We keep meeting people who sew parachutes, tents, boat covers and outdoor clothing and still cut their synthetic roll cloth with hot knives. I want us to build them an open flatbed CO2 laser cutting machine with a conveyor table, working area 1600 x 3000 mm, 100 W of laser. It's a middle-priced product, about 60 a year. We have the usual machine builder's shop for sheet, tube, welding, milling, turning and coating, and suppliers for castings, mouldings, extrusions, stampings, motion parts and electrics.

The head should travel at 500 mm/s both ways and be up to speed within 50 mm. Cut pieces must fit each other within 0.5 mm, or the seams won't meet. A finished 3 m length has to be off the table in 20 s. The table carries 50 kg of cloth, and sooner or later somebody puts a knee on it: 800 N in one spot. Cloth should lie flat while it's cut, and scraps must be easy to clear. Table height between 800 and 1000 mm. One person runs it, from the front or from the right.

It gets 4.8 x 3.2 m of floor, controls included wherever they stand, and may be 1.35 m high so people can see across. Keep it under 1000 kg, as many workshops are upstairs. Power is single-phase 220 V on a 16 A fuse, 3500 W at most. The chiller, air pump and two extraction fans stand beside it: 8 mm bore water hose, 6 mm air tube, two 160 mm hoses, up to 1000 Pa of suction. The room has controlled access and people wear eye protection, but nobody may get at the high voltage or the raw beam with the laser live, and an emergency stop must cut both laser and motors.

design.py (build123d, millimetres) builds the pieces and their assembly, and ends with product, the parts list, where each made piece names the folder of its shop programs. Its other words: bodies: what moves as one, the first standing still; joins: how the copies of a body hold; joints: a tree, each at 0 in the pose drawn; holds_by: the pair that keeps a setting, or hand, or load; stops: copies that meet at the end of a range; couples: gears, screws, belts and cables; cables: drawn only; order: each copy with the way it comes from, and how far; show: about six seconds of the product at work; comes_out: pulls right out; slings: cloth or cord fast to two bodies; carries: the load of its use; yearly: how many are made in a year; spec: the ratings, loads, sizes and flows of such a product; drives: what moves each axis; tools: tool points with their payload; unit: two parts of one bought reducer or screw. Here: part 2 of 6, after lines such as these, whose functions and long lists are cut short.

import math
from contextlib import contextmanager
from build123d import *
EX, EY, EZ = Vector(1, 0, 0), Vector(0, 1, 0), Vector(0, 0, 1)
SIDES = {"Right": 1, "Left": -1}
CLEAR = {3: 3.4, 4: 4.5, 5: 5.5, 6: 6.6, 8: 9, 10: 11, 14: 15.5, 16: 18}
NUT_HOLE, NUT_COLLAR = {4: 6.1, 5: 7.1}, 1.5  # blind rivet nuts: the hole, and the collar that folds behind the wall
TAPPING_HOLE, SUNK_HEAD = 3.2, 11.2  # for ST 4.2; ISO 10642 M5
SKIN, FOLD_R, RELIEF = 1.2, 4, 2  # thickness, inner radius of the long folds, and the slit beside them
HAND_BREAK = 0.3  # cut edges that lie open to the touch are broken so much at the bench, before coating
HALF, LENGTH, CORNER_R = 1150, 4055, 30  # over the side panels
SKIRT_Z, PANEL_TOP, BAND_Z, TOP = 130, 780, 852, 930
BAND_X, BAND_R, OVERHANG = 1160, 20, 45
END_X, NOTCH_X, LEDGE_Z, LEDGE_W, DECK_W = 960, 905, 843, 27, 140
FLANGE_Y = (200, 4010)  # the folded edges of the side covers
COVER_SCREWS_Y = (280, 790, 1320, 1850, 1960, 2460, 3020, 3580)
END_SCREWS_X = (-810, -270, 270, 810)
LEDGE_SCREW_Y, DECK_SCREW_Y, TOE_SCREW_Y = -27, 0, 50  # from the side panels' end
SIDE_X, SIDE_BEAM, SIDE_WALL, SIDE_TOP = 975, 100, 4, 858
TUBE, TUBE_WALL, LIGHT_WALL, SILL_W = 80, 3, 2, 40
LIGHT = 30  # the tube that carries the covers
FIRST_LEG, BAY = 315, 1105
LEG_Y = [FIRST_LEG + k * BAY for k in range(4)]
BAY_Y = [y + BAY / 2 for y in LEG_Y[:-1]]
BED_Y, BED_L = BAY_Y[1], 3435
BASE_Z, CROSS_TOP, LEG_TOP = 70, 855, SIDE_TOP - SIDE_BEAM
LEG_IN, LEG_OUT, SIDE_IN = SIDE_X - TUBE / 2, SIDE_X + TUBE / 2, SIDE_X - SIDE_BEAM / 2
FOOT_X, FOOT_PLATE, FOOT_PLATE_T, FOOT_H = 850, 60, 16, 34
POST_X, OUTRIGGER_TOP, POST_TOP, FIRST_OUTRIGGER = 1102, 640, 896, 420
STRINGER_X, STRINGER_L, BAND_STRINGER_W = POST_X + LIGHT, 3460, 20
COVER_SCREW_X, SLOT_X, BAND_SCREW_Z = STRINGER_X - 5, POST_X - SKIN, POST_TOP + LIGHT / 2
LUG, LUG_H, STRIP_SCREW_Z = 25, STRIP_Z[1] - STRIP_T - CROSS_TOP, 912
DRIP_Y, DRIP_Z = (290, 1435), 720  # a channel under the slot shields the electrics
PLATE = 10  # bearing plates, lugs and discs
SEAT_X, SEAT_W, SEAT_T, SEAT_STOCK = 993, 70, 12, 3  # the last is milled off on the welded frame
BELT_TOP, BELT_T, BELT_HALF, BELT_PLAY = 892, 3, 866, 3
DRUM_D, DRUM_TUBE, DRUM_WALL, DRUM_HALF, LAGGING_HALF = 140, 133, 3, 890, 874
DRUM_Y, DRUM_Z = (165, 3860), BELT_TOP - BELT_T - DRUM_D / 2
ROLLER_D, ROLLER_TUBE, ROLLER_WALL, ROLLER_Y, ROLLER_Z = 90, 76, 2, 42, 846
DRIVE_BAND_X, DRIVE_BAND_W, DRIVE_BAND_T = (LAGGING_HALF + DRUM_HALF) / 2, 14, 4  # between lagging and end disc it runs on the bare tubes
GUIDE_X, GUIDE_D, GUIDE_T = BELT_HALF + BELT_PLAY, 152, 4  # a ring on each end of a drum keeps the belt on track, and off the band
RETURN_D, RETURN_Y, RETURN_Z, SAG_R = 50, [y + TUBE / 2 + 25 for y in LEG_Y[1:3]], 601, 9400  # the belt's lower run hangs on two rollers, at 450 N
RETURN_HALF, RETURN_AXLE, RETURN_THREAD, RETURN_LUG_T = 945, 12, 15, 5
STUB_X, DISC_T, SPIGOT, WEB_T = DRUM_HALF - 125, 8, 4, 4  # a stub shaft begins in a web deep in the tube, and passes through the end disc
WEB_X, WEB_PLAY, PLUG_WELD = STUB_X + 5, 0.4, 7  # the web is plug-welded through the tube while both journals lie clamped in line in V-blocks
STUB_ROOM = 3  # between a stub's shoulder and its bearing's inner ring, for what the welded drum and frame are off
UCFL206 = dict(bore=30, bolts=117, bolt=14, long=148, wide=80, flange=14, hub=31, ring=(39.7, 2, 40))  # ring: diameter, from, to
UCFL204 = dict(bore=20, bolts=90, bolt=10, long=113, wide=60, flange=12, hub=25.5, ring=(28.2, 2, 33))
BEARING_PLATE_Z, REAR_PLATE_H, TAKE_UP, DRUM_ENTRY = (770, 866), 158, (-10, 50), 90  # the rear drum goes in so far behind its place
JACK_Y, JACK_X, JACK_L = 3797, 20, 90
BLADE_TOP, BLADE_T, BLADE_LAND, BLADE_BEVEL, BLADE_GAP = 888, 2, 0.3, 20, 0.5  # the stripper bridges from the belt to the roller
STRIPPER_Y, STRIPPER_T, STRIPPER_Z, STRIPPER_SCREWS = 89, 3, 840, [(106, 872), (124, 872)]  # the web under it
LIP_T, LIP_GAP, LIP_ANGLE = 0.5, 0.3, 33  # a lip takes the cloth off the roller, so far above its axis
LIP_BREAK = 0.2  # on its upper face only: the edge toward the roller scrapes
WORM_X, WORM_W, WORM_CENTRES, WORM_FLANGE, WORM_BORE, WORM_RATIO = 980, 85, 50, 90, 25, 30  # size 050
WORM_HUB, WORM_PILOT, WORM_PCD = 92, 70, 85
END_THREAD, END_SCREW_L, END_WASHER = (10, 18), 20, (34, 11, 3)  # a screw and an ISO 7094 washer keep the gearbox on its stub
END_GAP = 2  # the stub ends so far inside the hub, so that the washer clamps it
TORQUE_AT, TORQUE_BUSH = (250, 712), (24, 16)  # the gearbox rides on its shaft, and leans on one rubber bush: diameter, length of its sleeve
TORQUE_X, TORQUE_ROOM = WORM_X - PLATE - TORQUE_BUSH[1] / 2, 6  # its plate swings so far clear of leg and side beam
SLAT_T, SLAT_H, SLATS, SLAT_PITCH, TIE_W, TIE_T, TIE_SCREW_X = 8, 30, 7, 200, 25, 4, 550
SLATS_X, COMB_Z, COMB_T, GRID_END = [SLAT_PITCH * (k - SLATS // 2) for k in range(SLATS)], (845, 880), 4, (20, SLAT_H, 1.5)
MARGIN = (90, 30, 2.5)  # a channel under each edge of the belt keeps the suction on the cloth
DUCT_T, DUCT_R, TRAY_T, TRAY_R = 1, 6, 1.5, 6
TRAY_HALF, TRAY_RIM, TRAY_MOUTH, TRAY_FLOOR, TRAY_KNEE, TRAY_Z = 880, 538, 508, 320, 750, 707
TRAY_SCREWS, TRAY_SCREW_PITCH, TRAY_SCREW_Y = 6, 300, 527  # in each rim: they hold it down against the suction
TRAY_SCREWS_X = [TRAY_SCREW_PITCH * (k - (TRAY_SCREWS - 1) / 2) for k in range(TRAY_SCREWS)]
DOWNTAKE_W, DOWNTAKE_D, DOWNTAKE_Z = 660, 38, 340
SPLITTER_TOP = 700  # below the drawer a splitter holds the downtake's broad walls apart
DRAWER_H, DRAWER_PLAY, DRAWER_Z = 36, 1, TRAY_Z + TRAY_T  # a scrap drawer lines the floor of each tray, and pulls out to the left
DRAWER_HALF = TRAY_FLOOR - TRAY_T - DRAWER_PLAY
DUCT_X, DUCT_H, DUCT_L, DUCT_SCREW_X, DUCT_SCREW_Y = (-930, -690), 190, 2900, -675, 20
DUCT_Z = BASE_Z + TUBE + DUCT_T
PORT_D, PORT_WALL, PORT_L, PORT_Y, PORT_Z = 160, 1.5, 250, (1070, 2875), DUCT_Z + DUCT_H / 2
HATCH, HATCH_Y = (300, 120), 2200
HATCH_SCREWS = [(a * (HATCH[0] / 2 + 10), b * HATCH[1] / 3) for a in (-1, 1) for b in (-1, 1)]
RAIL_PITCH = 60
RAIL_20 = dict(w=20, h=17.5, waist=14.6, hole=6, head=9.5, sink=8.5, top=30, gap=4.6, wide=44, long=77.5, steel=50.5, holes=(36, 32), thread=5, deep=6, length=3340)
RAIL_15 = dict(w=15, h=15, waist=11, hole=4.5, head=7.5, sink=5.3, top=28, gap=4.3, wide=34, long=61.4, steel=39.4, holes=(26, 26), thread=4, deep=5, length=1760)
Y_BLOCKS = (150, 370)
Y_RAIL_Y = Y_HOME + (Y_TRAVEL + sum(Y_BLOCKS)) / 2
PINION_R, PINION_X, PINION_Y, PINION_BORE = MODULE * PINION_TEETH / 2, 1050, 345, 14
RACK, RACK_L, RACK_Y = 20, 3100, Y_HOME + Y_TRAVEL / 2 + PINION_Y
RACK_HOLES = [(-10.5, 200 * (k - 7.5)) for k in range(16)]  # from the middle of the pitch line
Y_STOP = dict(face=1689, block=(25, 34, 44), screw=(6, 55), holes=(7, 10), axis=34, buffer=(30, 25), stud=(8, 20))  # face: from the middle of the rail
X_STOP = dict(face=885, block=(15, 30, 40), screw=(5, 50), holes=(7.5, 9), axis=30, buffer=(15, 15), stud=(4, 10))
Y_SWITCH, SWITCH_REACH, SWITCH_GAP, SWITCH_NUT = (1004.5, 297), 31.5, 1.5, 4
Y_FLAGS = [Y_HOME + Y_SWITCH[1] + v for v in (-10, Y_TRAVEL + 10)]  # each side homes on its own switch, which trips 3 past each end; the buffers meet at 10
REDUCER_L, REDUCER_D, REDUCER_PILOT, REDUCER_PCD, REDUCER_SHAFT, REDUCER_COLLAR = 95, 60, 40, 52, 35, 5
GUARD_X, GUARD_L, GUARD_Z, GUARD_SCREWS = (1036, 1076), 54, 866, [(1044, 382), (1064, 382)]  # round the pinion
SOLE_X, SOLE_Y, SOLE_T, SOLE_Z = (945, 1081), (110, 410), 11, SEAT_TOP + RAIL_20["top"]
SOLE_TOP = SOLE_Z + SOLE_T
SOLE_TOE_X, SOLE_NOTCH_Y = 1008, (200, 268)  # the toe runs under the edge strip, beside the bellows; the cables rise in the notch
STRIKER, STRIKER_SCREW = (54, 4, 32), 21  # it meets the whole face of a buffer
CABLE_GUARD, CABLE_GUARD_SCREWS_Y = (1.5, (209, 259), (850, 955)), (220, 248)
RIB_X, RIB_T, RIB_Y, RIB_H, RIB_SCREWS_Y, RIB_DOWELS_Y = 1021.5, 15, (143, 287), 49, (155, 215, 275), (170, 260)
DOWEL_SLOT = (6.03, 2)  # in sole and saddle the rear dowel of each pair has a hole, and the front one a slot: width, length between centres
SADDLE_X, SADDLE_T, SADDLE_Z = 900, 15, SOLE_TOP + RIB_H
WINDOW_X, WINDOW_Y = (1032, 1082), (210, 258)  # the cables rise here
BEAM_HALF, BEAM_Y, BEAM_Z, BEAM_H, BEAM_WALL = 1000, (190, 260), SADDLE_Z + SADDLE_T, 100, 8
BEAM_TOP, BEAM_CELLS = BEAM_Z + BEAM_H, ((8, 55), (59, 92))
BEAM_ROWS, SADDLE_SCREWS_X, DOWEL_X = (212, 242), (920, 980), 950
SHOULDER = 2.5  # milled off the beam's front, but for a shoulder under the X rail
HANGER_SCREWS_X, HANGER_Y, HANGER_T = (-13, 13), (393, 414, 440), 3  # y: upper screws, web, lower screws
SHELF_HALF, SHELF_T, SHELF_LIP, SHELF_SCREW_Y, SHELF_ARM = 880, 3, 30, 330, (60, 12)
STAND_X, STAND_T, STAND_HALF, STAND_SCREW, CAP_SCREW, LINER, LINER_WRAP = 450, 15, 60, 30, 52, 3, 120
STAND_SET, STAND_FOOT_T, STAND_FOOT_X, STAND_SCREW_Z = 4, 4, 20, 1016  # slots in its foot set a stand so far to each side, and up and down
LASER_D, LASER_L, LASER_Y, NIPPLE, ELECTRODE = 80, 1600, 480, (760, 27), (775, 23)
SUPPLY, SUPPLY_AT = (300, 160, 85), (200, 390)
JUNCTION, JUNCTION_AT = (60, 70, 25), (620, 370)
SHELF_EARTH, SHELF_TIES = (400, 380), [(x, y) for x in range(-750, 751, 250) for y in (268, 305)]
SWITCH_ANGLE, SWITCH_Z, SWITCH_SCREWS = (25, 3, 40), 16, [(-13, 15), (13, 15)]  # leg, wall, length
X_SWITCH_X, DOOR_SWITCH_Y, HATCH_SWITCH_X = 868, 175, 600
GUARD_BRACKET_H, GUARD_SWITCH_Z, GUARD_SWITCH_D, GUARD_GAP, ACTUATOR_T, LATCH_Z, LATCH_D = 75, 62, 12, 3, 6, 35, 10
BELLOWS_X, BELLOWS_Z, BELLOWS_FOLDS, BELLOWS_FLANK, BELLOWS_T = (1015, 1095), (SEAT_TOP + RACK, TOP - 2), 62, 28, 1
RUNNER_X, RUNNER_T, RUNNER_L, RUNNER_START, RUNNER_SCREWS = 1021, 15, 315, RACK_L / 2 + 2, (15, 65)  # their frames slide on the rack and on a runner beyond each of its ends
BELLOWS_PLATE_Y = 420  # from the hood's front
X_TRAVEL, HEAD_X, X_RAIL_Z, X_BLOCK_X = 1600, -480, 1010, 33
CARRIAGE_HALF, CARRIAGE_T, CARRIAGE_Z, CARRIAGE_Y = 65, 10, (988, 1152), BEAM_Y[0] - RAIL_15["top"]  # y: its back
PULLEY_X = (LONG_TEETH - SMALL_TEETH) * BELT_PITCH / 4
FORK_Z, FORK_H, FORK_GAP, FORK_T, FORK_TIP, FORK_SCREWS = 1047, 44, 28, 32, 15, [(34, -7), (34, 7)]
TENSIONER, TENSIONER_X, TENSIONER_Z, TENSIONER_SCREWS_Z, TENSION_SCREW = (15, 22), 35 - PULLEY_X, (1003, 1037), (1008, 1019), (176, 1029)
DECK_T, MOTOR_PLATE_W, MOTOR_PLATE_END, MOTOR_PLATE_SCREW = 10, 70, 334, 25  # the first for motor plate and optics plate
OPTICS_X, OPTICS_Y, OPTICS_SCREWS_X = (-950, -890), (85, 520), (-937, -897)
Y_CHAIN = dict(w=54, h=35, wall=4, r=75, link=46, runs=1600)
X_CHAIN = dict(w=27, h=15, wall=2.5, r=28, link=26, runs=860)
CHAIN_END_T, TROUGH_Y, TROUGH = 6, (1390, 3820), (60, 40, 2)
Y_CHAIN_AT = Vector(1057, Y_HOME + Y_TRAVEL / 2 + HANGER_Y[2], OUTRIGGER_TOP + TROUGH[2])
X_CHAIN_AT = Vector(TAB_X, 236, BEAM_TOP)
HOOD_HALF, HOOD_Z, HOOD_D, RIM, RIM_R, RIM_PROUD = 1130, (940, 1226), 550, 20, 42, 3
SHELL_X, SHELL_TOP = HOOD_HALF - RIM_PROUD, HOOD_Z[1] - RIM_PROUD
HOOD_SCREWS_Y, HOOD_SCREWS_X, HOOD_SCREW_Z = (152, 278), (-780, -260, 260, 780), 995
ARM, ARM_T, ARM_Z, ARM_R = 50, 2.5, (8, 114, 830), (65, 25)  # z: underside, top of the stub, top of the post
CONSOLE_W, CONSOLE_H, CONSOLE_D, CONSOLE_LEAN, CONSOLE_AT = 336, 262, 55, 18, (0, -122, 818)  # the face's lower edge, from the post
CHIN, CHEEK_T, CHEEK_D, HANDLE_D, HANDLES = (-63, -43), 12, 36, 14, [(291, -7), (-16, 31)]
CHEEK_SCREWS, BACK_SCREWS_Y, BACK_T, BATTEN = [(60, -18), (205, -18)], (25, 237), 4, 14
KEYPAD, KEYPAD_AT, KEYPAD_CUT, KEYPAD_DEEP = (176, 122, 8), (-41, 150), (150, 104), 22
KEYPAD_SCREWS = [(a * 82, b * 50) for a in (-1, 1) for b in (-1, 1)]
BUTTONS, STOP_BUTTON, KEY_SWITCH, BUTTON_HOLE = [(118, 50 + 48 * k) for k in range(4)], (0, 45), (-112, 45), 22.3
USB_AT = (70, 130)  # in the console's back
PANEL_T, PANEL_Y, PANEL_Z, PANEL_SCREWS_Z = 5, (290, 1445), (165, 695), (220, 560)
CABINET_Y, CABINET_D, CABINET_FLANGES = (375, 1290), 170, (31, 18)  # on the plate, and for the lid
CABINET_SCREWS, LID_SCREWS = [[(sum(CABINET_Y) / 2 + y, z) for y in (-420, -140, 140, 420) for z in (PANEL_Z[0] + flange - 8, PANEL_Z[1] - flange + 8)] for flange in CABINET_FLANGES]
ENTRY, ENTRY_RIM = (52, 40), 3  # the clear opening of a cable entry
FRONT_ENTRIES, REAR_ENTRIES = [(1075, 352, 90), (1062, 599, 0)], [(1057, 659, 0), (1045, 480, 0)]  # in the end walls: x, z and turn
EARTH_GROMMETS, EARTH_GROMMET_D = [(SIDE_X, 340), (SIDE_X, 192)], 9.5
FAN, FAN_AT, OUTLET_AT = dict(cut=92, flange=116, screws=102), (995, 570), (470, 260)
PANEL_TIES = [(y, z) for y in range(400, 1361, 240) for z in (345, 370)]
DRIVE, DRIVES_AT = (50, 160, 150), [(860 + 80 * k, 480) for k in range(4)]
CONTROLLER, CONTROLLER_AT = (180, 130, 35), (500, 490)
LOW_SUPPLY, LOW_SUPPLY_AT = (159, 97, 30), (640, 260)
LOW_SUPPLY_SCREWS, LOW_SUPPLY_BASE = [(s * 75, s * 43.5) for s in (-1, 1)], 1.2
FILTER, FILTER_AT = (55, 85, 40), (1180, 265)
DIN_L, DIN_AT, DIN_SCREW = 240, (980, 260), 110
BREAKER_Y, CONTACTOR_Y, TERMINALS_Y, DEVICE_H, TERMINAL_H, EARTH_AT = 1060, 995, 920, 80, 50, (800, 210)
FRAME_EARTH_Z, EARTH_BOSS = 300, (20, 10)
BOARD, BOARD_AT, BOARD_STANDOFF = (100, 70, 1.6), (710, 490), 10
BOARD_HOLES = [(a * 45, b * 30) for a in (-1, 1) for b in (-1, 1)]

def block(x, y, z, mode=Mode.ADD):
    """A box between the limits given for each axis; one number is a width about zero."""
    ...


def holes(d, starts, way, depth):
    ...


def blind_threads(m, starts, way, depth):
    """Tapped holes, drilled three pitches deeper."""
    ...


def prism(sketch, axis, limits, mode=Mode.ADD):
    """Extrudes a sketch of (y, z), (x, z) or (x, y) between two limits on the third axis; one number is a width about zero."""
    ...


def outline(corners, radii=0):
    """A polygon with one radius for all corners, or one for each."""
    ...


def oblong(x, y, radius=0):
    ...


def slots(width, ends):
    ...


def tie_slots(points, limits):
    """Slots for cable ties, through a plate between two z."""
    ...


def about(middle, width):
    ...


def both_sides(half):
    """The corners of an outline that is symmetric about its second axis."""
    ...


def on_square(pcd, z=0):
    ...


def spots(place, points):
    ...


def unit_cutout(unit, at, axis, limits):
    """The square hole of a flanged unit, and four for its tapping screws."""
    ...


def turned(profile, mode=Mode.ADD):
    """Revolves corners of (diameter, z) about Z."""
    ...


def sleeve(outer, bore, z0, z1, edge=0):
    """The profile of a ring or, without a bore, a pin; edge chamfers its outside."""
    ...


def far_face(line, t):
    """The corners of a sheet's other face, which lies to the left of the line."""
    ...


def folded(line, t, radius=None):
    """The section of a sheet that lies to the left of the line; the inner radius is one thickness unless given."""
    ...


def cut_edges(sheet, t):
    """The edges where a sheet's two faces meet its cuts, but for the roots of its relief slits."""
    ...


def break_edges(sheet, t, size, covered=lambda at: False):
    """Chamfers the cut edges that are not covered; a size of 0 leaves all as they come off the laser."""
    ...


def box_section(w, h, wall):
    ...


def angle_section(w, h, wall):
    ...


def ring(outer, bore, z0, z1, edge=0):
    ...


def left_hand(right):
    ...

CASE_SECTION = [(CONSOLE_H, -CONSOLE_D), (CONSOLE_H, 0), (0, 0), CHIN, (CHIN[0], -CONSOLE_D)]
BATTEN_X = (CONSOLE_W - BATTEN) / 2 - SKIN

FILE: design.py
# Console: y runs up its face from the lower edge, z toward the operator

def make_console_case(edge=HAND_BREAK):
    with BuildPart() as case:
        prism(folded(CASE_SECTION, SKIN), "X", CONSOLE_W)
        prism(oblong(*(about(at, size) for at, size in zip(KEYPAD_AT, KEYPAD_CUT)), 2), "Z", (-SKIN, 0), Mode.SUBTRACT)
        holes(CLEAR[3], [(KEYPAD_AT[0] + x, KEYPAD_AT[1] + y, 0) for x, y in KEYPAD_SCREWS], -EZ, SKIN)
        holes(BUTTON_HOLE, [*BUTTONS, STOP_BUTTON, KEY_SWITCH], -EZ, SKIN)  # IEC 60947 22 mm controls
        break_edges(case, SKIN, edge)
    return case.part


def make_console_side():
    with BuildPart() as side:
        prism(outline(far_face(CASE_SECTION, SKIN), (0, 2, 2, 2, 0)), "X", SKIN)
        holes(CLEAR[5], [(-SKIN, y, z) for y, z in CHEEK_SCREWS], EX, 2 * SKIN)
    return side.part


def make_console_cheek():
    with BuildPart() as cheek:
        (top, _), (low, out) = HANDLES
        corners = [(-2, -CHEEK_D), (top - 6, -CHEEK_D), (top + 9, -18), (top + 9, 3), (12, 3), (low + 8, out + 9), (low - 13, out + 9)]
        prism(outline(corners, (5, 8, 8, 8, 12, 8, 8)), "X", CHEEK_T)
        holes(CLEAR[5], [(-CHEEK_T, y, z) for y, z in HANDLES], EX, 2 * CHEEK_T)
        holes(5, [(-CHEEK_T, y, z) for y, z in CHEEK_SCREWS], EX, 2 * CHEEK_T)
    return cheek.part


def make_console_handle():
    with BuildPart() as handle:
        Cylinder(HANDLE_D / 2, CONSOLE_W)
        for way in (EZ, -EZ):
            blind_threads(5, [way * CONSOLE_W / 2], -way, 10)
    return handle.part


def make_console_batten():
    with BuildPart() as batten:
        block(BATTEN, (10, CONSOLE_H - 10), (0, BATTEN))
        holes(5, [(0, y) for y in BACK_SCREWS_Y], EZ, BATTEN)
    return batten.part


def make_console_back(edge=HAND_BREAK):
    with BuildPart() as back:
        prism(oblong(CONSOLE_W, (CHIN[0], CONSOLE_H), 2), "Z", (-BACK_T, 0))
        prism(oblong(60, (45, 105), 8), "Z", (-BACK_T, 0), Mode.SUBTRACT)  # the leads come from the neck
        holes(CLEAR[5], [(s * BATTEN_X, y, 0) for s in (-1, 1) for y in BACK_SCREWS_Y], -EZ, BACK_T)
        holes(BUTTON_HOLE, [USB_AT], -EZ, BACK_T)
        break_edges(back, BACK_T, edge)
    return back.part


# Frame: each tube lies about its own axis

def make_side_beam():
    with BuildPart() as beam:
        prism(box_section(SIDE_BEAM, SIDE_BEAM, SIDE_WALL), "Y", BED_L)
    return beam.part


def make_leg():
    with BuildPart() as leg:
        prism(box_section(TUBE, TUBE, TUBE_WALL), "Z", (BASE_Z, LEG_TOP))
        chamfer(leg.edges().group_by(Axis.Z)[0], HAND_BREAK)
        holes(NUT_HOLE[5], [(0, 0, z) for z in PANEL_SCREWS_Z], -EX, TUBE)
    return leg.part


def make_earth_boss():
    return ring(EARTH_BOSS[0], 5, 0, EARTH_BOSS[1])  # M5; its face is kept free of paint


def make_base_member():
    with BuildPart() as member:
        prism(box_section(TUBE, TUBE, LIGHT_WALL), "X", 2 * LEG_IN)
        holes(CLEAR[16], [(s * FOOT_X, 0, 0) for s in (-1, 1)], -EZ, TUBE)
        holes(NUT_HOLE[5], [(DUCT_SCREW_X, s * DUCT_SCREW_Y, 0) for s in (-1, 1)], EZ, TUBE)
    return member.part


def make_cross_member():
    with BuildPart() as member:
        prism(box_section(TUBE, TUBE, LIGHT_WALL), "X", 2 * SIDE_IN)
        holes(NUT_HOLE[5], [(x, s * (BAY / 2 - TRAY_SCREW_Y), 0) for x in TRAY_SCREWS_X for s in (-1, 1)], EZ, TUBE)
        holes(NUT_HOLE[5], [(s * TIE_SCREW_X, 0, 0) for s in (-1, 1)], EZ, TUBE)
    return member.part


def make_plinth_sill():
    with BuildPart() as sill:
        prism(box_section(SILL_W, TUBE, LIGHT_WALL), "Y", BAY - TUBE)
        holes(CLEAR[4], [(0, 0, 0)], -EZ, TUBE)  # vent
    return sill.part


def make_foot_plate():
    with BuildPart() as plate:
        prism(oblong(FOOT_PLATE, FOOT_PLATE, 8), "Z", (-FOOT_PLATE_T, 0))
        holes(16, [(0, 0, 0)], -EZ, FOOT_PLATE_T)
    return plate.part


def light_tube(axis, limits, points, way=EZ):
    with BuildPart() as tube:
        prism(box_section(LIGHT, LIGHT, LIGHT_WALL), axis, limits)
        holes(NUT_HOLE[5], points, way, LIGHT)
    return tube.part


def make_outrigger():
    return light_tube("X", (0, POST_X + LIGHT / 2 - LEG_OUT), [(LIGHT, 0, 0)], -EZ)  # the hole vents it


def make_cover_post():
    return light_tube("Z", (0, POST_TOP - OUTRIGGER_TOP), [(0, 0, LIGHT)], EY)  # the hole vents it


def make_band_stringer():
    with BuildPart() as stringer:  # it stands on the outer half of the posts, well clear of the gantry
        prism(box_section(LIGHT, BAND_STRINGER_W, LIGHT_WALL), "Y", (0, STRINGER_L))
        holes(NUT_HOLE[5], [(0, y - FLANGE_Y[0], 0) for y in COVER_SCREWS_Y], EZ, LIGHT)
    return stringer.part


def cover_rail(start, end):
    """Drilled through both walls, so that one tube serves left and right."""
    with BuildPart() as rail:
        prism(box_section(LIGHT, LIGHT, LIGHT_WALL), "Y", (start, end))
        holes(NUT_HOLE[5], [(COVER_SCREW_X - STRINGER_X, y, -LIGHT) for y in COVER_SCREWS_Y], EZ, 2 * LIGHT)
    return rail.part


def make_panel_stringer():
    return cover_rail(COVER_SCREWS_Y[0] - 18, FLANGE_Y[0] + STRINGER_L)


def make_skirt_rail():
    return cover_rail(*about(LENGTH / 2, LENGTH - 2 * TOE_SCREW_Y + LIGHT))


def make_toe_rail():
    return light_tube("X", 2 * STRINGER_X - LIGHT, [(x, 0, 0) for x in END_SCREWS_X], -EZ)


def make_ledge_rail():
    return light_tube("X", 2 * (SIDE_IN - PLATE), [(x, 0, 0) for x in END_SCREWS_X])


def rail_holes(rail):
    count = int(rail["length"] // RAIL_PITCH) + 1
    return [RAIL_PITCH * (k - (count - 1) / 2) for k in range(count)]


def stop_screws(stop):
    """The screws of both stop blocks, along and across their rail."""
    return [(a * (stop["face"] + stop["holes"][0]), b * stop["holes"][1]) for a in (-1, 1) for b in (-1, 1)]


def make_right_rail_seat():
    with BuildPart() as seat:
        block(SEAT_W, BED_L, SEAT_T)
        rail = [(SIDE_X, Y_RAIL_Y + y) for y in rail_holes(RAIL_20)]  # 20 mm profile rail, M5 at 60
        rack = [(PINION_X - PINION_R + x, RACK_Y + y) for x, y in RACK_HOLES]
        stops = [(SIDE_X + x, Y_RAIL_Y + y) for y, x in stop_screws(Y_STOP)]
        runners = [(RUNNER_X, RACK_Y + s * (RUNNER_START + y)) for s in (-1, 1) for y in RUNNER_SCREWS]
        for m, points in ((5, rail + rack + runners), (Y_STOP["screw"][0], stops), (8, [(Y_SWITCH[0], y) for y in Y_FLAGS])):
            holes(m, [(x - SEAT_X, y - BED_Y, -SEAT_T) for x, y in points], EZ, 2 * SEAT_T)
    return seat.part


def make_left_rail_seat():
    return left_hand(make_right_rail_seat())


def shaft_slot(y, z, width):
    """A slot open at the top, into which a shaft is lowered."""
    prism(oblong(about(y, width), (z - 22, TOP), (16, 16, 0, 0)), "X", PLATE, Mode.SUBTRACT)


def make_front_bearing_plate():
    with BuildPart() as plate:
        prism(oblong((2 - OVERHANG, FIRST_LEG - TUBE / 2), BEARING_PLATE_Z, 5), "X", PLATE)
        (first, z), (last, _) = STRIPPER_SCREWS
        prism(oblong((first - 12, last + 12), (DRUM_Z, z + 12), 5), "X", PLATE)
        holes(CLEAR[5], [(-PLATE, *at) for at in STRIPPER_SCREWS], EX, 2 * PLATE)  # wide for M4: the stripper is set with a feeler gauge
        for unit, y, z in ((UCFL204, ROLLER_Y, ROLLER_Z), (UCFL206, DRUM_Y[0], DRUM_Z)):
            shaft_slot(y, z, unit["bore"] + 16)
            holes(CLEAR[unit["bolt"]], [(-PLATE, v, z) for v in about(y, unit["bolts"])], EX, 2 * PLATE)
    return plate.part


def make_rear_bearing_plate():
    with BuildPart() as plate:
        (low, high), (foot, head), front, (horn, back) = BEARING_PLATE_Z, about(DRUM_Z, REAR_PLATE_H), LEG_Y[-1] + TUBE / 2, about(LENGTH - DECK_SCREW_Y, 50)
        (slack, tight), (near, far), (floor, roof) = [DRUM_Y[1] + v for v in TAKE_UP], about(DRUM_Y[1] + DRUM_ENTRY, 40), about(DRUM_Z, 46)
        rim = [(slack - 25, head), (JACK_Y, high), (front, high), (front, low), (JACK_Y, low), (slack - 25, foot), (far, foot), (back, low), (back, TOP - 4), (horn, TOP - 4), (far, roof)]
        way_in = [(far, floor), (slack - 23, floor), (slack - 23, roof), (near, roof), (near, head)]  # for the shaft
        prism(outline(rim + way_in, [5] * len(rim) + [16, 16, 16, 5, 5]), "X", PLATE)
        prism(slots(CLEAR[14], [((slack, z), (tight, z)) for z in about(DRUM_Z, UCFL206["bolts"])]), "X", PLATE, Mode.SUBTRACT)
    return plate.part


def make_reducer_plate():
    with BuildPart() as plate:
        front, top, foot = DRUM_Y[0] - 55, DRUM_Z + 55, LEG_TOP - 70
        beam, leg, under = [face - TORQUE_ROOM for face in (BED_Y - BED_L / 2, FIRST_LEG - TUBE / 2, LEG_TOP)]
        prism(outline([(front, LEG_TOP), (beam - 30, foot), (leg, foot), (leg, under), (beam, under), (beam, top), (front, top)], 5), "X", PLATE)
        holes(8, [(-PLATE, *TORQUE_AT)], EX, 2 * PLATE)
        holes(WORM_PILOT + 0.5, [(-PLATE, DRUM_Y[0], DRUM_Z)], EX, 2 * PLATE)  # size 050 worm gearbox: pilot 70, four M8 on 85
        holes(CLEAR[8], [(-PLATE, DRUM_Y[0] + y, DRUM_Z + z) for y, z, _ in on_square(WORM_PCD)], EX, 2 * PLATE)
    return plate.part


def make_torque_lug():
    with BuildPart() as lug:
        prism(oblong((TORQUE_AT[0] - 25, FIRST_LEG - TUBE / 2), about(TORQUE_AT[1], 60), (15, 0, 0, 15)), "X", PLATE)
        holes(TORQUE_BUSH[0], [(-PLATE, *TORQUE_AT)], EX, 2 * PLATE)
    return lug.part


def make_jack_lug():
    with BuildPart() as lug:
        prism(oblong((0, JACK_X + 16), 40, (0, 8, 8, 0)), "Y", (0, PLATE))
        holes(10, [(JACK_X, 0, 0)], EY, PLATE)
    return lug.part


def make_return_lug():
    with BuildPart() as lug:
        prism(oblong((LEG_Y[1] + TUBE / 2 - RETURN_Y[0], 16), 40, (0, 10, 10, 0)), "X", RETURN_LUG_T)
        holes(CLEAR[8], [(-RETURN_LUG_T, 0, 0)], EX, 2 * RETURN_LUG_T)
    return lug.part


def make_strip_lug():
    with BuildPart() as lug:
        block(LUG, LUG, (0, LUG_H))
        blind_threads(5, [(-LUG / 2, 0, STRIP_SCREW_Z - CROSS_TOP)], EX, 11)
    return lug.part


def make_cable_eye():
    with BuildPart() as eye:
        prism(oblong((0, 80), 64, (0, 12, 12, 0)), "Y", ARM_T)
        prism(oblong((8, 70), 44, 8), "Y", ARM_T, Mode.SUBTRACT)
    return eye.part


def chain_screws(chain):
    """The two screws of a drag chain's fixed end."""
    return [(-12, s * chain["w"] / 4, 0) for s in (-1, 1)]


Y_CHAIN_PLACE = Pos(Y_CHAIN_AT) * Rot(0, 0, 90)
X_CHAIN_PLACE = Pos(X_CHAIN_AT) * Rot(0, 0, 180)


def channel(limits, w, h, wall):
    with BuildPart() as part:
        block(limits, w, (0, h))
        block(limits, w - 2 * wall, (wall, h), Mode.SUBTRACT)
    return part.part


def make_drip_channel():
    return channel(DRIP_Y, *TROUGH)


def make_chain_trough():
    with BuildPart() as trough:
        add(channel(TROUGH_Y, *TROUGH))
        holes(CLEAR[4], [(p.Y, p.X - Y_CHAIN_AT.X, 0) for p in spots(Y_CHAIN_PLACE, chain_screws(Y_CHAIN))], EZ, TROUGH[2])
    return trough.part


def ear_screws(size):
    """Where a bought box is screwed down: through an ear at each end of its longer side."""
    return [(s * (size[0] / 2 + 7), 0) if size[0] > size[1] else (0, s * (size[1] / 2 + 7)) for s in (-1, 1)]


def make_electrical_plate(edge=HAND_BREAK):
    with BuildPart() as plate:
        prism(oblong(PANEL_Y, PANEL_Z, 8), "Z", (-PANEL_T, 0))
        break_edges(plate, PANEL_T, edge)
        holes(CLEAR[5], [(y, z) for y in LEG_Y[:2] for z in PANEL_SCREWS_Z], -EZ, PANEL_T)
        for size, at in [(CONTROLLER, CONTROLLER_AT), (FILTER, FILTER_AT), *((DRIVE, at) for at in DRIVES_AT)]:
            holes(4, spots(Pos(*at), ear_screws(size)), -EZ, PANEL_T)
        holes(4, [(y, DIN_AT[1]) for y in about(DIN_AT[0], 2 * DIN_SCREW)], -EZ, PANEL_T)
        holes(3, spots(Pos(*LOW_SUPPLY_AT), LOW_SUPPLY_SCREWS) + spots(Pos(*BOARD_AT), BOARD_HOLES), -EZ, PANEL_T)
        holes(5, [EARTH_AT, *CABINET_SCREWS], -EZ, PANEL_T)
        tie_slots(PANEL_TIES, (-PANEL_T, 0))
    return plate.part


def make_cabinet_side():
    with BuildPart() as side:  # the floor; turned over, the roof
        back, front = about(0, CABINET_D)
        prism(folded([(back, CABINET_FLANGES[0]), (back, 0), (front, 0), (front, CABINET_FLANGES[1])], SKIN), "Y", CABINET_Y)
        holes(CLEAR[5], [(back, y, z - PANEL_Z[0]) for y, z in CABINET_SCREWS[::2]], EX, SKIN)
        holes(NUT_HOLE[5], [(front, y, z - PANEL_Z[0]) for y, z in LID_SCREWS[::2]], -EX, SKIN)
    return side.part


def cabinet_wall(entries):
    prism(oblong((LEG_IN, LEG_IN + CABINET_D), PANEL_Z, 2), "Y", SKIN)
    for x, z, turn in entries:
        prism(oblong(*(size + 2 * ENTRY_RIM for size in ENTRY), 6).moved(Pos(x, z) * Rot(0, 0, turn)), "Y", SKIN, Mode.SUBTRACT)


def make_cabinet_front():
    with BuildPart() as wall:
        cabinet_wall(FRONT_ENTRIES)
    return wall.part


def make_cabinet_rear():
    with BuildPart() as wall:
        cabinet_wall(REAR_ENTRIES)
        unit_cutout(FAN, FAN_AT, "Y", SKIN)
        holes(EARTH_GROMMET_D, [(x, -SKIN, z) for x, z in EARTH_GROMMETS], EY, 2 * SKIN)
    return wall.part


def make_cabinet_lid():
    with BuildPart() as lid:
        prism(oblong((CABINET_Y[0] - SKIN, CABINET_Y[1] + SKIN), PANEL_Z, 3), "Z", (0, SKIN))
        holes(CLEAR[5], LID_SCREWS, EZ, SKIN)
        unit_cutout(FAN, OUTLET_AT, "Z", (0, SKIN))
    return lid.part


def make_interlock_board():
    with BuildPart() as board:
        block(BOARD[0], BOARD[1], (0, BOARD[2]))
        holes(3.2, BOARD_HOLES, EZ, BOARD[2])
    return board.part


# Suction: y counts from the middle of a bay, or of the duct

TRAY_SECTION = both_sides([(-TRAY_RIM, CROSS_TOP), (-TRAY_MOUTH, CROSS_TOP), (-TRAY_FLOOR, TRAY_KNEE), (-TRAY_FLOOR, TRAY_Z)])
TRAY_WALL_TOP = CROSS_TOP + TIE_T - 1
DOWNTAKE_X = (-TRAY_HALF - TRAY_T - DOWNTAKE_D, -TRAY_HALF - TRAY_T)
DRAWER_X, DRAWER_OUT = (-HALF - 3, TRAY_HALF), HALF + TRAY_HALF + 10
DRAWER_WALLS_X = (TRAY_HALF - 3, -TRAY_HALF, DOWNTAKE_X[0] + TRAY_T / 2)  # two keep the scrap in, the third shuts the downtake


def tray_wall(bottom):
    return outline(both_sides([(-TRAY_MOUTH, TRAY_WALL_TOP), (-TRAY_MOUTH, CROSS_TOP - 4), (-DOWNTAKE_W / 2, TRAY_KNEE), (-DOWNTAKE_W / 2, bottom)]))


def make_suction_tray():
    with BuildPart() as tray:
        prism(folded(TRAY_SECTION, TRAY_T, TRAY_R), "X", 2 * TRAY_HALF)
        holes(CLEAR[5], [(x, s * TRAY_SCREW_Y, CROSS_TOP) for x in TRAY_SCREWS_X for s in (-1, 1)], EZ, TRAY_T)
    return tray.part


def make_tray_end():
    with BuildPart() as wall:
        prism(tray_wall(TRAY_Z - 4), "X", (0, TRAY_T))
    return wall.part


def make_tray_outlet():
    with BuildPart() as wall:
        prism(tray_wall(DOWNTAKE_Z), "X", (-TRAY_T, 0))
        prism(oblong(2 * (DRAWER_HALF + DRAWER_PLAY), (DRAWER_Z, CROSS_TOP - 10), (TRAY_R, TRAY_R, 10, 10)), "X", (-TRAY_T, 0), Mode.SUBTRACT)
    return wall.part


def make_downtake():
    with BuildPart() as duct:
        (outer, inner), half = DOWNTAKE_X, DOWNTAKE_W / 2
        prism(folded([(inner, half), (outer, half), (outer, -half), (inner, -half)], TRAY_T), "Z", (DOWNTAKE_Z, TRAY_WALL_TOP - 2 * TRAY_T))
        prism(folded([(inner, TRAY_WALL_TOP), (outer, TRAY_WALL_TOP), (outer, TRAY_KNEE)], TRAY_T), "Y", DOWNTAKE_W - 6 * TRAY_T)
        block((outer, outer + TRAY_T), 2 * (DRAWER_HALF + DRAWER_PLAY), (DRAWER_Z, DRAWER_Z + DRAWER_H + DRAWER_PLAY), Mode.SUBTRACT)
    return duct.part


def make_downtake_splitter():
    with BuildPart() as splitter:
        outer, inner = DOWNTAKE_X
        prism(oblong((outer + TRAY_T, inner), (DOWNTAKE_Z, SPLITTER_TOP)), "Y", TRAY_T)
    return splitter.part


def make_scrap_drawer():
    with BuildPart() as drawer:
        prism(folded(both_sides([(-DRAWER_HALF, DRAWER_H), (-DRAWER_HALF, 0)]), TRAY_T, TRAY_R), "X", DRAWER_X)
        prism(oblong((DOWNTAKE_X[0] + 2 * TRAY_T, DOWNTAKE_X[1] - TRAY_T), 2 * DRAWER_HALF - 30, 5), "Z", (0, TRAY_T), Mode.SUBTRACT)  # the air goes down through it
    return drawer.part


def make_drawer_wall():
    with BuildPart() as wall:
        prism(oblong(2 * (DRAWER_HALF - TRAY_T), (TRAY_T, DRAWER_H), (TRAY_R, TRAY_R, 0, 0)), "X", TRAY_T)
    return wall.part


def make_drawer_front(edge=HAND_BREAK):
    with BuildPart() as front:
        prism(oblong(2 * DRAWER_HALF + 20, (-10, DRAWER_H + 10), 5), "X", (-TRAY_T, 0))
        prism(slots(24, [[(y, DRAWER_H / 2) for y in about(0, 90)]]), "X", (-TRAY_T, 0), Mode.SUBTRACT)  # for the fingers
        break_edges(front, TRAY_T, edge)
    return front.part


def make_exhaust_duct():
    with BuildPart() as duct:
        (outer, inner), top = DUCT_X, DUCT_Z + DUCT_H
        prism(folded([(inner, DUCT_Z), (inner, top), (outer, top), (outer, DUCT_Z)], DUCT_T, DUCT_R - DUCT_T), "Y", DUCT_L)
        for y in BAY_Y:
            block((DOWNTAKE_X[0] - 1, 1 - TRAY_HALF), about(y - BED_Y, DOWNTAKE_W + 2), (top - DUCT_T, top), Mode.SUBTRACT)
        holes(PORT_D - 6, [(outer, y - BED_Y, PORT_Z) for y in PORT_Y], EX, DUCT_T)
        prism(oblong(about(HATCH_Y - BED_Y, HATCH[0]), about(PORT_Z, HATCH[1]), 15), "X", (outer, outer + DUCT_T), Mode.SUBTRACT)
        holes(TAPPING_HOLE, [(outer, HATCH_Y - BED_Y + y, PORT_Z + z) for y, z in HATCH_SCREWS], EX, DUCT_T)
    return duct.part


def make_duct_floor(edge=HAND_BREAK):
    with BuildPart() as floor:
        prism(oblong((DUCT_X[0] - 3, DUCT_SCREW_X + 12), DUCT_L + 10, 2), "Z", (-DUCT_T, 0))
        holes(CLEAR[5], [(DUCT_SCREW_X, y - BED_Y + s * DUCT_SCREW_Y) for y in LEG_Y[1:3] for s in (-1, 1)], -EZ, DUCT_T)
        break_edges(floor, DUCT_T, edge)
    return floor.part


def make_duct_end():
    with BuildPart() as end:
        prism(oblong(DUCT_X, (0, DUCT_H), (0, 0, DUCT_R, DUCT_R)), "Y", DUCT_T)
    return end.part


def make_duct_hatch():
    with BuildPart() as hatch:
        prism(oblong(HATCH[0] + 40, HATCH[1] + 30, 10), "X", (-DUCT_T, 0))
        holes(CLEAR[4], [(0, y, z) for y, z in HATCH_SCREWS], -EX, DUCT_T)
    return hatch.part


def make_exhaust_spigot():
    with BuildPart() as spigot:  # for a 160 mm hose
        turned(sleeve(PORT_D, PORT_D - 2 * PORT_WALL, 0, PORT_L))
        chamfer(spigot.edges().group_by(Axis.Z)[-1], HAND_BREAK)
    return spigot.part


# Conveyor: round pieces lie along z

SLAT_L = 3 * BAY + TIE_W


def make_grid_slat():
    with BuildPart() as slat:
        block(SLAT_T, SLAT_L, (0, SLAT_H))
    return slat.part


def make_grid_margin():
    return channel(SLAT_L, *MARGIN)


def make_grid_end():
    with BuildPart() as end:  # its round corner leads the belt on to the slats
        prism(box_section(*GRID_END), "X", 2 * TRAY_HALF)
    return end.part


def make_grid_comb():
    with BuildPart() as comb:  # in the middle of a bay it keeps the slats upright, and shares a load among them and the margins' inner walls
        inner = TRAY_HALF - MARGIN[0]
        prism(oblong(2 * (inner + 12), COMB_Z), "Y", COMB_T)
        for x, t in [(x, SLAT_T) for x in SLATS_X] + [(x, MARGIN[2]) for x in about(0, 2 * inner + MARGIN[2])]:
            block(about(x, t + 0.2), COMB_T, (CROSS_TOP + TIE_T, COMB_Z[1]), Mode.SUBTRACT)
    return comb.part


def make_grid_tie():
    with BuildPart() as tie:
        block(2 * TRAY_HALF, TIE_W, (0, TIE_T))
        holes(CLEAR[5], [(s * TIE_SCREW_X, 0) for s in (-1, 1)], EZ, TIE_T)
    return tie.part


def roll_tube(d, wall):
    with BuildPart() as tube:
        turned(sleeve(d, d - 2 * wall, -DRUM_HALF, DRUM_HALF))
        for angle in (60, 180, 300):
            holes(PLUG_WELD, [(0, 0, z) for z in about(0, 2 * WEB_X + WEB_T)], EX.rotate(Axis.Z, angle), d)
    return tube.part


def make_drum_tube():
    return roll_tube(DRUM_TUBE, DRUM_WALL)


def make_drum_lagging():
    return ring(DRUM_D, DRUM_TUBE, -GUIDE_X, GUIDE_X)


def make_guide_ring():
    return ring(GUIDE_D, DRUM_TUBE + 0.3, 0, GUIDE_T)


DRUM_END, ROLLER_END = (DRUM_D + 2 * BELT_T, DRUM_TUBE - 2 * DRUM_WALL, UCFL206["bore"] + 5), (ROLLER_D, ROLLER_TUBE - 2 * ROLLER_WALL, UCFL204["bore"] + 5)  # disc, tube's bore, stub

def disc_profile(rim, tube, stub):
    """An end disc, centred by its spigot. Spigot and web are sized to the bore of each batch of drawn tube."""
    spigot, bore = tube - 0.1, stub + 0.05
    return [(bore, -SPIGOT), (spigot - 1, -SPIGOT), (spigot, 0.5 - SPIGOT), (spigot, 0), (rim, 0), (rim, DISC_T), (bore, DISC_T)]


def make_drum_disc():
    with BuildPart() as disc:
        turned(disc_profile(*DRUM_END))
    return disc.part


def inner_web(_, tube, stub):
    return ring(tube - WEB_PLAY, stub + 0.2, 0, WEB_T)


def make_drum_web():
    return inner_web(*DRUM_END)


def make_roller_tube():
    return roll_tube(ROLLER_TUBE, ROLLER_WALL)


def make_roller_lagging():
    return ring(ROLLER_D, ROLLER_TUBE, -LAGGING_HALF, LAGGING_HALF)


def make_roller_disc():
    with BuildPart() as disc:
        turned(disc_profile(*ROLLER_END))
    return disc.part


def make_roller_web():
    return inner_web(*ROLLER_END)


def stub_profile(unit):
    """A stub shaft from its inner end to the end of its h7 journal; the set screws of the unit's inner ring locate it."""
    body, journal = unit["bore"] + 5, unit["bore"] - 0.02
    shoulder, end = SIDE_IN + unit["ring"][1] - STUB_ROOM - STUB_X, SIDE_IN + unit["ring"][2] + 3 - STUB_X
    return [(0, 0), (body, 0), (body, shoulder), (journal, shoulder), (journal, end - 1), (journal - 2, end), (0, end)]


def make_drum_stub():
    with BuildPart() as stub:
        turned(stub_profile(UCFL206))
    return stub.part


def make_roller_stub():
    with BuildPart() as stub:
        turned(stub_profile(UCFL204))
    return stub.part


DRUM_KEY, PINION_KEY, SERVO_KEY = (8, 7, 50, 4), (5, 5, 25, 3), (6, 6, 25, 3.5)  # DIN 6885 A: width, height, length, depth in the shaft
DRUM_KEY_AT = WORM_X + WORM_W / 2 - STUB_X


def keyseat(key, d, z):
    """A key's seat on the +x side of a shaft along z."""
    width, _, long, depth = key
    prism(slots(width, [[(0, v) for v in about(z, long - width)]]), "X", (d / 2 - depth, d), Mode.SUBTRACT)


def keyway(key, d, limits):
    width, height, _, depth = key
    block((0, d / 2 - depth + height + 0.3), width + 0.04, limits, Mode.SUBTRACT)


def drive_stub_profile():
    """Its journal runs on to the gearbox, whose hub lies on the step."""
    *body, (journal, shoulder) = stub_profile(UCFL206)[:4]
    step, face = about(DRUM_KEY_AT, WORM_HUB)
    d, end = WORM_BORE - 0.02, face - END_GAP
    return [*body, (journal, shoulder), (journal, step - 0.5), (journal - 1, step), (d, step), (d, end - 1), (d - 2, end), (0, end)]


def make_drive_stub():
    with BuildPart() as stub:
        profile, (m, deep) = drive_stub_profile(), END_THREAD
        turned(profile)
        keyseat(DRUM_KEY, WORM_BORE, DRUM_KEY_AT)
        blind_threads(m, [(0, *profile[-1])], -EZ, deep)
    return stub.part


def blade_reach(d, z):
    """How far from the axis of a drum or roller the stripper's edge stays."""
    return math.sqrt((d / 2 + BLADE_GAP) ** 2 - (BLADE_TOP - BLADE_LAND - z) ** 2)


BLADE_Y = (ROLLER_Y + blade_reach(ROLLER_D, ROLLER_Z), DRUM_Y[0] - blade_reach(DRUM_D + 2 * BELT_T, DRUM_Z))
BAND_SLOT_X, BAND_GUARD_Y = about(DRIVE_BAND_X, DRIVE_BAND_W + 4), (66, 126)  # a band runs in a slot between the blade and a guard, so that no finger gets under it


def blade_blank():
    with BuildPart() as blade:  # its top lies on z = 0
        (front, back), side, step = BLADE_Y, BAND_SLOT_X[0], BAND_GUARD_Y[1]
        prism(outline(both_sides([(side, front), (side, step), (GUIDE_X - 2, step), (GUIDE_X - 2, back)])), "Z", (-BLADE_T, 0))
    return blade.part


def make_stripper_blade():
    with BuildPart() as blade:
        add(blade_blank())
        (front, back), bevel = BLADE_Y, (BLADE_T - BLADE_LAND) / math.tan(math.radians(BLADE_BEVEL))
        section = [(front, 0), (front, -BLADE_LAND), (front + bevel, -BLADE_T), (back - bevel, -BLADE_T), (back, -BLADE_LAND), (back, 0)]
        prism(outline(section), "X", 2 * DRUM_HALF, Mode.INTERSECT)
    return blade.part


def make_stripper_web():
    with BuildPart() as web:  # washers, as many as the welded frame needs, shim its ears to the bearing plates
        half, top, (last, z) = SIDE_IN - PLATE - WASHER[4][2], BLADE_TOP - BLADE_T, STRIPPER_SCREWS[-1]
        prism(folded(both_sides([(-half, last + 9), (-half, STRIPPER_Y)]), STRIPPER_T), "Z", (z - 12, top))
        block(2 * (BELT_HALF - 6), (STRIPPER_Y, STRIPPER_Y + STRIPPER_T), (STRIPPER_Z, top))
        for s in SIDES.values():
            block([s * x for x in BAND_SLOT_X], BAND_GUARD_Y, (top - 4, top), Mode.SUBTRACT)
        holes(CLEAR[4], [(-half, *at) for at in STRIPPER_SCREWS], EX, 2 * half)
    return web.part


def make_band_guard():
    with BuildPart() as guard:
        prism(oblong((BAND_SLOT_X[1], NOTCH_X - 2), BAND_GUARD_Y, 2), "Z", BLADE_T)
    return guard.part


def make_scraper_lip(edge=LIP_BREAK):
    with BuildPart() as lip:  # it lies along the roller's tangent, and its flange under the ledge
        angle, floor = math.radians(LIP_ANGLE), LEDGE_Z - SKIN - LIP_T
        y, z = ROLLER_Y - (ROLLER_D / 2 + LIP_GAP) * math.cos(angle), ROLLER_Z + (ROLLER_D / 2 + LIP_GAP) * math.sin(angle)
        prism(folded([(LEDGE_SCREW_Y - 10, floor), (y - (z - floor) * math.tan(angle), floor), (y, z)], LIP_T, 1), "X", 2 * (NOTCH_X - RELIEF))
        if edge:
            upper = lip.faces().sort_by(SortBy.AREA)[-4:].sort_by(Axis.Z)[-1]
            chamfer([side for side in cut_edges(lip, LIP_T) if side in upper.edges()], edge)
        prism(slots(CLEAR[5], [[(x, v) for v in about(LEDGE_SCREW_Y, 4)] for x in END_SCREWS_X]), "Z", (floor, floor + LIP_T), Mode.SUBTRACT)  # to set its gap
    return lip.part


# Gantry: y counts from the hood's front. The plates of a foot lie about their middle plane, so that they turn over for the left side

def block_screws(rail):
    return [(a * rail["holes"][0] / 2, b * rail["holes"][1] / 2, rail["top"]) for a in (-1, 1) for b in (-1, 1)]


def dowel_slot(x, y, t):
    """It points at the pair's other dowel, so its flanks keep the plate from turning and leave their distance free."""
    width, length = DOWEL_SLOT
    prism(slots(width, [[(x, v) for v in about(y, length)]]), "Z", t, Mode.SUBTRACT)


def make_foot_sole():
    with BuildPart() as sole:
        (x0, x1), (y0, y1), (w0, w1) = SOLE_X, SOLE_Y, SOLE_NOTCH_Y
        corners = [(x0, y0), (SOLE_TOE_X, y0), (SOLE_TOE_X, RIB_Y[0]), (x1, RIB_Y[0]), (x1, w0), (GUARD_X[0], w0), (GUARD_X[0], w1), (x1, w1), (x1, y1), (x0, y1)]
        prism(outline(corners, (5, 5, 7, 5, 5, 8, 8, 5, 5, 5)), "Z", SOLE_T)
        for d, points in (
            (CLEAR[5], [(SIDE_X + v, y + u) for y in Y_BLOCKS for u, v, _ in block_screws(RAIL_20)]),
            (CLEAR[6], [(RIB_X, y) for y in RIB_SCREWS_Y]),
            (6, [(RIB_X, RIB_DOWELS_Y[1])]),  # reamed
            (REDUCER_PILOT, [(PINION_X, PINION_Y)]),  # size 60 planetary reducer: pilot 40, four M5 on 52
            (CLEAR[5], [(PINION_X + u, PINION_Y + v) for u, v, _ in on_square(REDUCER_PCD)]),
            (5, [(Y_CHAIN_AT.X + x, HANGER_Y[0]) for x in HANGER_SCREWS_X]),
            (4, GUARD_SCREWS),
            (8, [Y_SWITCH]),  # M8 x 1
        ):
            holes(d, [(x, y, -SOLE_T) for x, y in points], EZ, 2 * SOLE_T)
        dowel_slot(RIB_X, RIB_DOWELS_Y[0], SOLE_T)
        for y, way in zip(SOLE_Y, (EY, -EY)):
            blind_threads(4, [(x, y, 0) for x in about(SIDE_X, 2 * STRIKER_SCREW)], way, 10)
        blind_threads(4, [(GUARD_X[0], y, 0) for y in CABLE_GUARD_SCREWS_Y], -EX, 8)
    return sole.part


def make_striker_plate():
    with BuildPart() as plate:
        wide, t, high = STRIKER
        prism(oblong(wide, high, 4), "Z", (0, t))
        holes(CLEAR[4], [(s * STRIKER_SCREW, 0) for s in (-1, 1)], EZ, t)
    return plate.part


def make_cable_guard():
    with BuildPart() as guard:  # it stands between the rack and the leads, which are tied to it
        t, y, (low, top) = CABLE_GUARD
        prism(oblong(y, (low, top), 5), "X", (0, t))
        holes(CLEAR[4], [(0, v, SOLE_Z + SOLE_T / 2) for v in CABLE_GUARD_SCREWS_Y], EX, t)
        prism(slots(2.5, [[(v, w) for w in about(z, 4)] for v in CABLE_GUARD_SCREWS_Y for z in (low + 9, top - 15)]), "X", (0, t), Mode.SUBTRACT)
    return guard.part


def make_bellows_plate():
    with BuildPart() as plate:
        high = BELLOWS_Z[1] - SOLE_TOP - HANGER_T
        prism(folded([(HANGER_Y[0] - 7, 0), (BELLOWS_PLATE_Y, 0), (BELLOWS_PLATE_Y, high)], SKIN), "X", 48)
        holes(CLEAR[5], [(x, HANGER_Y[0]) for x in HANGER_SCREWS_X], EZ, SKIN)
    return plate.part


def make_right_pinion_guard():
    with BuildPart() as guard:
        (inner, outer), (front, back), rim, flange = GUARD_X, about(PINION_Y, GUARD_L), SOLE_Z - 1, SOLE_Z - SKIN
        prism(folded([(front, rim), (front, GUARD_Z), (back, GUARD_Z), (back, flange), (back + 18, flange)], SKIN), "X", (inner, outer - 4))
        prism(folded([(inner, GUARD_Z), (outer, GUARD_Z), (outer, rim)], SKIN), "Y", (front + 4, back - 4))
        holes(CLEAR[4], [(x, y, flange) for x, y in GUARD_SCREWS], EZ, SKIN)
    return guard.part


def make_left_pinion_guard():
    return left_hand(make_right_pinion_guard())


def make_foot_rib():
    with BuildPart() as rib:
        block(RIB_T, RIB_Y, (0, RIB_H))
        for z, way in ((0, EZ), (RIB_H, -EZ)):
            blind_threads(6, [(0, y, z) for y in RIB_SCREWS_Y], way, 15)
        holes(6, [(0, y) for y in RIB_DOWELS_Y], EZ, RIB_H)  # reamed in one pass for the dowels of sole and saddle
    return rib.part


GUARD_REACH = ACTUATOR_T + GUARD_GAP + SWITCH_REACH - SWITCH_ANGLE[1]  # from a guard switch's bracket to its door
DOOR_SWITCH_PLACES = [Pos(s * (SHELL_X - SKIN - GUARD_REACH), DOOR_SWITCH_Y, BEAM_Z) * Rot(0, 0, 90 * s) for s in SIDES.values()]
HATCH_SWITCH_PLACE = Pos(HATCH_SWITCH_X, HOOD_D - GUARD_REACH, BEAM_Z + SHELF_T) * Rot(0, 0, 180)
X_SWITCH_PLACES = [Pos(s * X_SWITCH_X, CARRIAGE_Y + SWITCH_GAP + SWITCH_REACH - SWITCH_ANGLE[1], BEAM_TOP) for s in SIDES.values()]


def make_foot_saddle():
    with BuildPart() as saddle:
        prism(oblong((SADDLE_X, SHELL_X - SKIN), RIB_Y, 4), "Z", SADDLE_T)
        prism(oblong(WINDOW_X, WINDOW_Y, 8), "Z", SADDLE_T, Mode.SUBTRACT)
        for d, points in (
            (CLEAR[6], [(RIB_X, y) for y in RIB_SCREWS_Y]),
            (CLEAR[8], [(x, y) for x in SADDLE_SCREWS_X for y in BEAM_ROWS]),
            (6, [(DOWEL_X, BEAM_ROWS[1]), (RIB_X, RIB_DOWELS_Y[1])]),  # reamed
            (4, [(p.X, p.Y) for p in spots(DOOR_SWITCH_PLACES[0], SWITCH_SCREWS)]),
        ):
            holes(d, [(x, y, -SADDLE_T) for x, y in points], EZ, 2 * SADDLE_T)
        dowel_slot(RIB_X, RIB_DOWELS_Y[0], SADDLE_T)
        dowel_slot(DOWEL_X, BEAM_ROWS[0], SADDLE_T)
        blind_threads(5, [(SHELL_X - SKIN, y, 0) for y in HOOD_SCREWS_Y], -EX, 11)
    return saddle.part


def beam_section():
    with BuildSketch() as section:
        add(oblong((BEAM_Y[0] - SHOULDER, BEAM_Y[1]), (BEAM_Z, BEAM_TOP), 1))
        for low, high in BEAM_CELLS:
            add(oblong((BEAM_Y[0] + BEAM_WALL, BEAM_Y[1] - 5), (BEAM_Z + low, BEAM_Z + high), 3), mode=Mode.SUBTRACT)
    return section.sketch


SHOULDER_HALF, SHOULDER_Z = RAIL_15["length"] / 2, X_RAIL_Z - RAIL_15["w"] / 2


def make_cross_beam():
    with BuildPart() as beam:
        prism(beam_section(), "X", 2 * BEAM_HALF)
        front = BEAM_Y[0]
        seat = both_sides([(SHOULDER_HALF, SHOULDER_Z), (SHOULDER_HALF, BEAM_Z), (BEAM_HALF, BEAM_Z), (BEAM_HALF, BEAM_TOP)])
        prism(outline(seat), "Y", (front - SHOULDER, front), Mode.SUBTRACT)
        holes(4, [(x, front, X_RAIL_Z) for x in rail_holes(RAIL_15)], EY, BEAM_WALL)  # 15 mm profile rail, M4 at 60
        holes(X_STOP["screw"][0], [(x, front, X_RAIL_Z + z) for x, z in stop_screws(X_STOP)], EY, BEAM_WALL)
        holes(5, [(TENSIONER_X, front, z) for z in TENSIONER_SCREWS_Z], EY, BEAM_WALL)
        for s in SIDES.values():
            holes(6, [(s * (PULLEY_X + x), front, FORK_Z + z) for x, z in FORK_SCREWS], EY, BEAM_WALL)
            holes(8, [(s * x, y, BEAM_Z) for x in (*SADDLE_SCREWS_X, STAND_X) for y in BEAM_ROWS], EZ, BEAM_WALL)
            holes(6, [(s * DOWEL_X, y, BEAM_Z) for y in BEAM_ROWS], EZ, BEAM_WALL)  # reamed
        holes(5, [(x, y, BEAM_TOP) for x in (*OPTICS_SCREWS_X, *about(PULLEY_X, 2 * MOTOR_PLATE_SCREW)) for y in BEAM_ROWS], -EZ, BEAM_WALL)
        holes(4, [p for place in X_SWITCH_PLACES for p in spots(place, SWITCH_SCREWS)] + spots(X_CHAIN_PLACE, chain_screws(X_CHAIN)), -EZ, BEAM_WALL)
    return beam.part


def chain_top(chain):
    """The face of a drag chain's moving end, above the floor that the chain lies on."""
    return 2 * chain["r"] + chain["h"] + CHAIN_END_T


HANGER_Z = Y_CHAIN_AT.Z + chain_top(Y_CHAIN)


def make_chain_hanger():
    with BuildPart() as hanger:
        upper, web, lower = HANGER_Y
        prism(folded([(upper - 7, SOLE_TOP), (web, SOLE_TOP), (web, HANGER_Z), (lower + 12, HANGER_Z)], HANGER_T), "X", 44)
        holes(CLEAR[5], [(x, upper, SOLE_TOP) for x in HANGER_SCREWS_X], EZ, HANGER_T)
        holes(CLEAR[4], [(x, lower, HANGER_Z) for x in HANGER_SCREWS_X], EZ, HANGER_T)
    return hanger.part


def stop_block(stop):
    with BuildPart() as part:
        (long, wide, high), (x, y) = stop["block"], stop["holes"]
        block((0, long), wide, (0, high))
        holes(stop["stud"][0], [(0, 0, stop["axis"])], EX, long)
        holes(CLEAR[stop["screw"][0]], [(x, -y), (x, y)], EZ, high)
    return part.part


def make_y_stop_block():
    return stop_block(Y_STOP)


def make_x_stop_block():
    return stop_block(X_STOP)


def switch_angle(high):
    leg, wall, long = SWITCH_ANGLE
    prism(angle_section(leg, high, wall), "X", long)
    holes(CLEAR[4], SWITCH_SCREWS, EZ, wall)


def make_switch_bracket():
    with BuildPart() as bracket:
        switch_angle(SWITCH_ANGLE[0])
        holes(8, [(0, 0, SWITCH_Z)], EY, SWITCH_ANGLE[1])  # M8 x 1
    return bracket.part


def make_guard_bracket():
    with BuildPart() as bracket:
        switch_angle(GUARD_BRACKET_H)
        holes(GUARD_SWITCH_D, [(0, 0, GUARD_SWITCH_Z)], EY, SWITCH_ANGLE[1])  # M12 x 1
        holes(LATCH_D, [(0, 0, LATCH_Z)], EY, SWITCH_ANGLE[1])  # reamed
    return bracket.part


def make_shelf_arm():
    with BuildPart() as arm:
        block(SHELF_ARM[0], (BEAM_Y[0], LASER_Y + STAND_HALF), (-SHELF_ARM[1], 0))
        holes(CLEAR[8], [(0, y) for y in BEAM_ROWS], -EZ, SHELF_ARM[1])
        holes(6, [(0, y) for y in about(LASER_Y, 2 * STAND_SCREW)], -EZ, SHELF_ARM[1])
        holes(5, [(0, SHELF_SCREW_Y)], -EZ, SHELF_ARM[1])
    return arm.part


SHELF_BOX_SCREWS = spots(Pos(*SUPPLY_AT), ear_screws(SUPPLY)) + spots(Pos(*JUNCTION_AT), ear_screws(JUNCTION)) + [Vector(p.X, p.Y) for p in spots(HATCH_SWITCH_PLACE, SWITCH_SCREWS)]


def make_tube_shelf():
    with BuildPart() as shelf:
        back = HOOD_D - SKIN
        prism(folded([(BEAM_Y[1] + 1, 0), (back, 0), (back, SHELF_LIP)], SHELF_T, 4), "X", 2 * SHELF_HALF)
        for s in SIDES.values():
            holes(CLEAR[6], [(s * STAND_X, y) for y in about(LASER_Y, 2 * STAND_SCREW)], EZ, SHELF_T)
            holes(CLEAR[5], [(s * STAND_X, SHELF_SCREW_Y)], EZ, SHELF_T)
        holes(NUT_HOLE[4], SHELF_BOX_SCREWS, EZ, SHELF_T)
        holes(NUT_HOLE[5], [SHELF_EARTH], EZ, SHELF_T)
        holes(NUT_HOLE[5], [(x, back, HOOD_SCREW_Z - BEAM_Z) for x in HOOD_SCREWS_X], -EY, SHELF_T)
        tie_slots(SHELF_TIES, (0, SHELF_T))
    return shelf.part


def make_stand_foot():
    with BuildPart() as foot:
        z, rows = STAND_SCREW_Z - BEAM_Z - SHELF_T, about(0, 2 * STAND_SCREW)
        prism(folded([(-12, 0), (STAND_FOOT_X, 0), (STAND_FOOT_X, z + 16)], STAND_FOOT_T), "Y", 90)
        prism(slots(CLEAR[6], [[(0, v) for v in about(y, 2 * STAND_SET)] for y in rows]), "Z", (0, STAND_FOOT_T), Mode.SUBTRACT)
        prism(slots(CLEAR[6], [[(y, v) for v in about(z, 2 * STAND_SET)] for y in rows]), "X", (STAND_FOOT_X - STAND_FOOT_T, STAND_FOOT_X), Mode.SUBTRACT)
    return foot.part
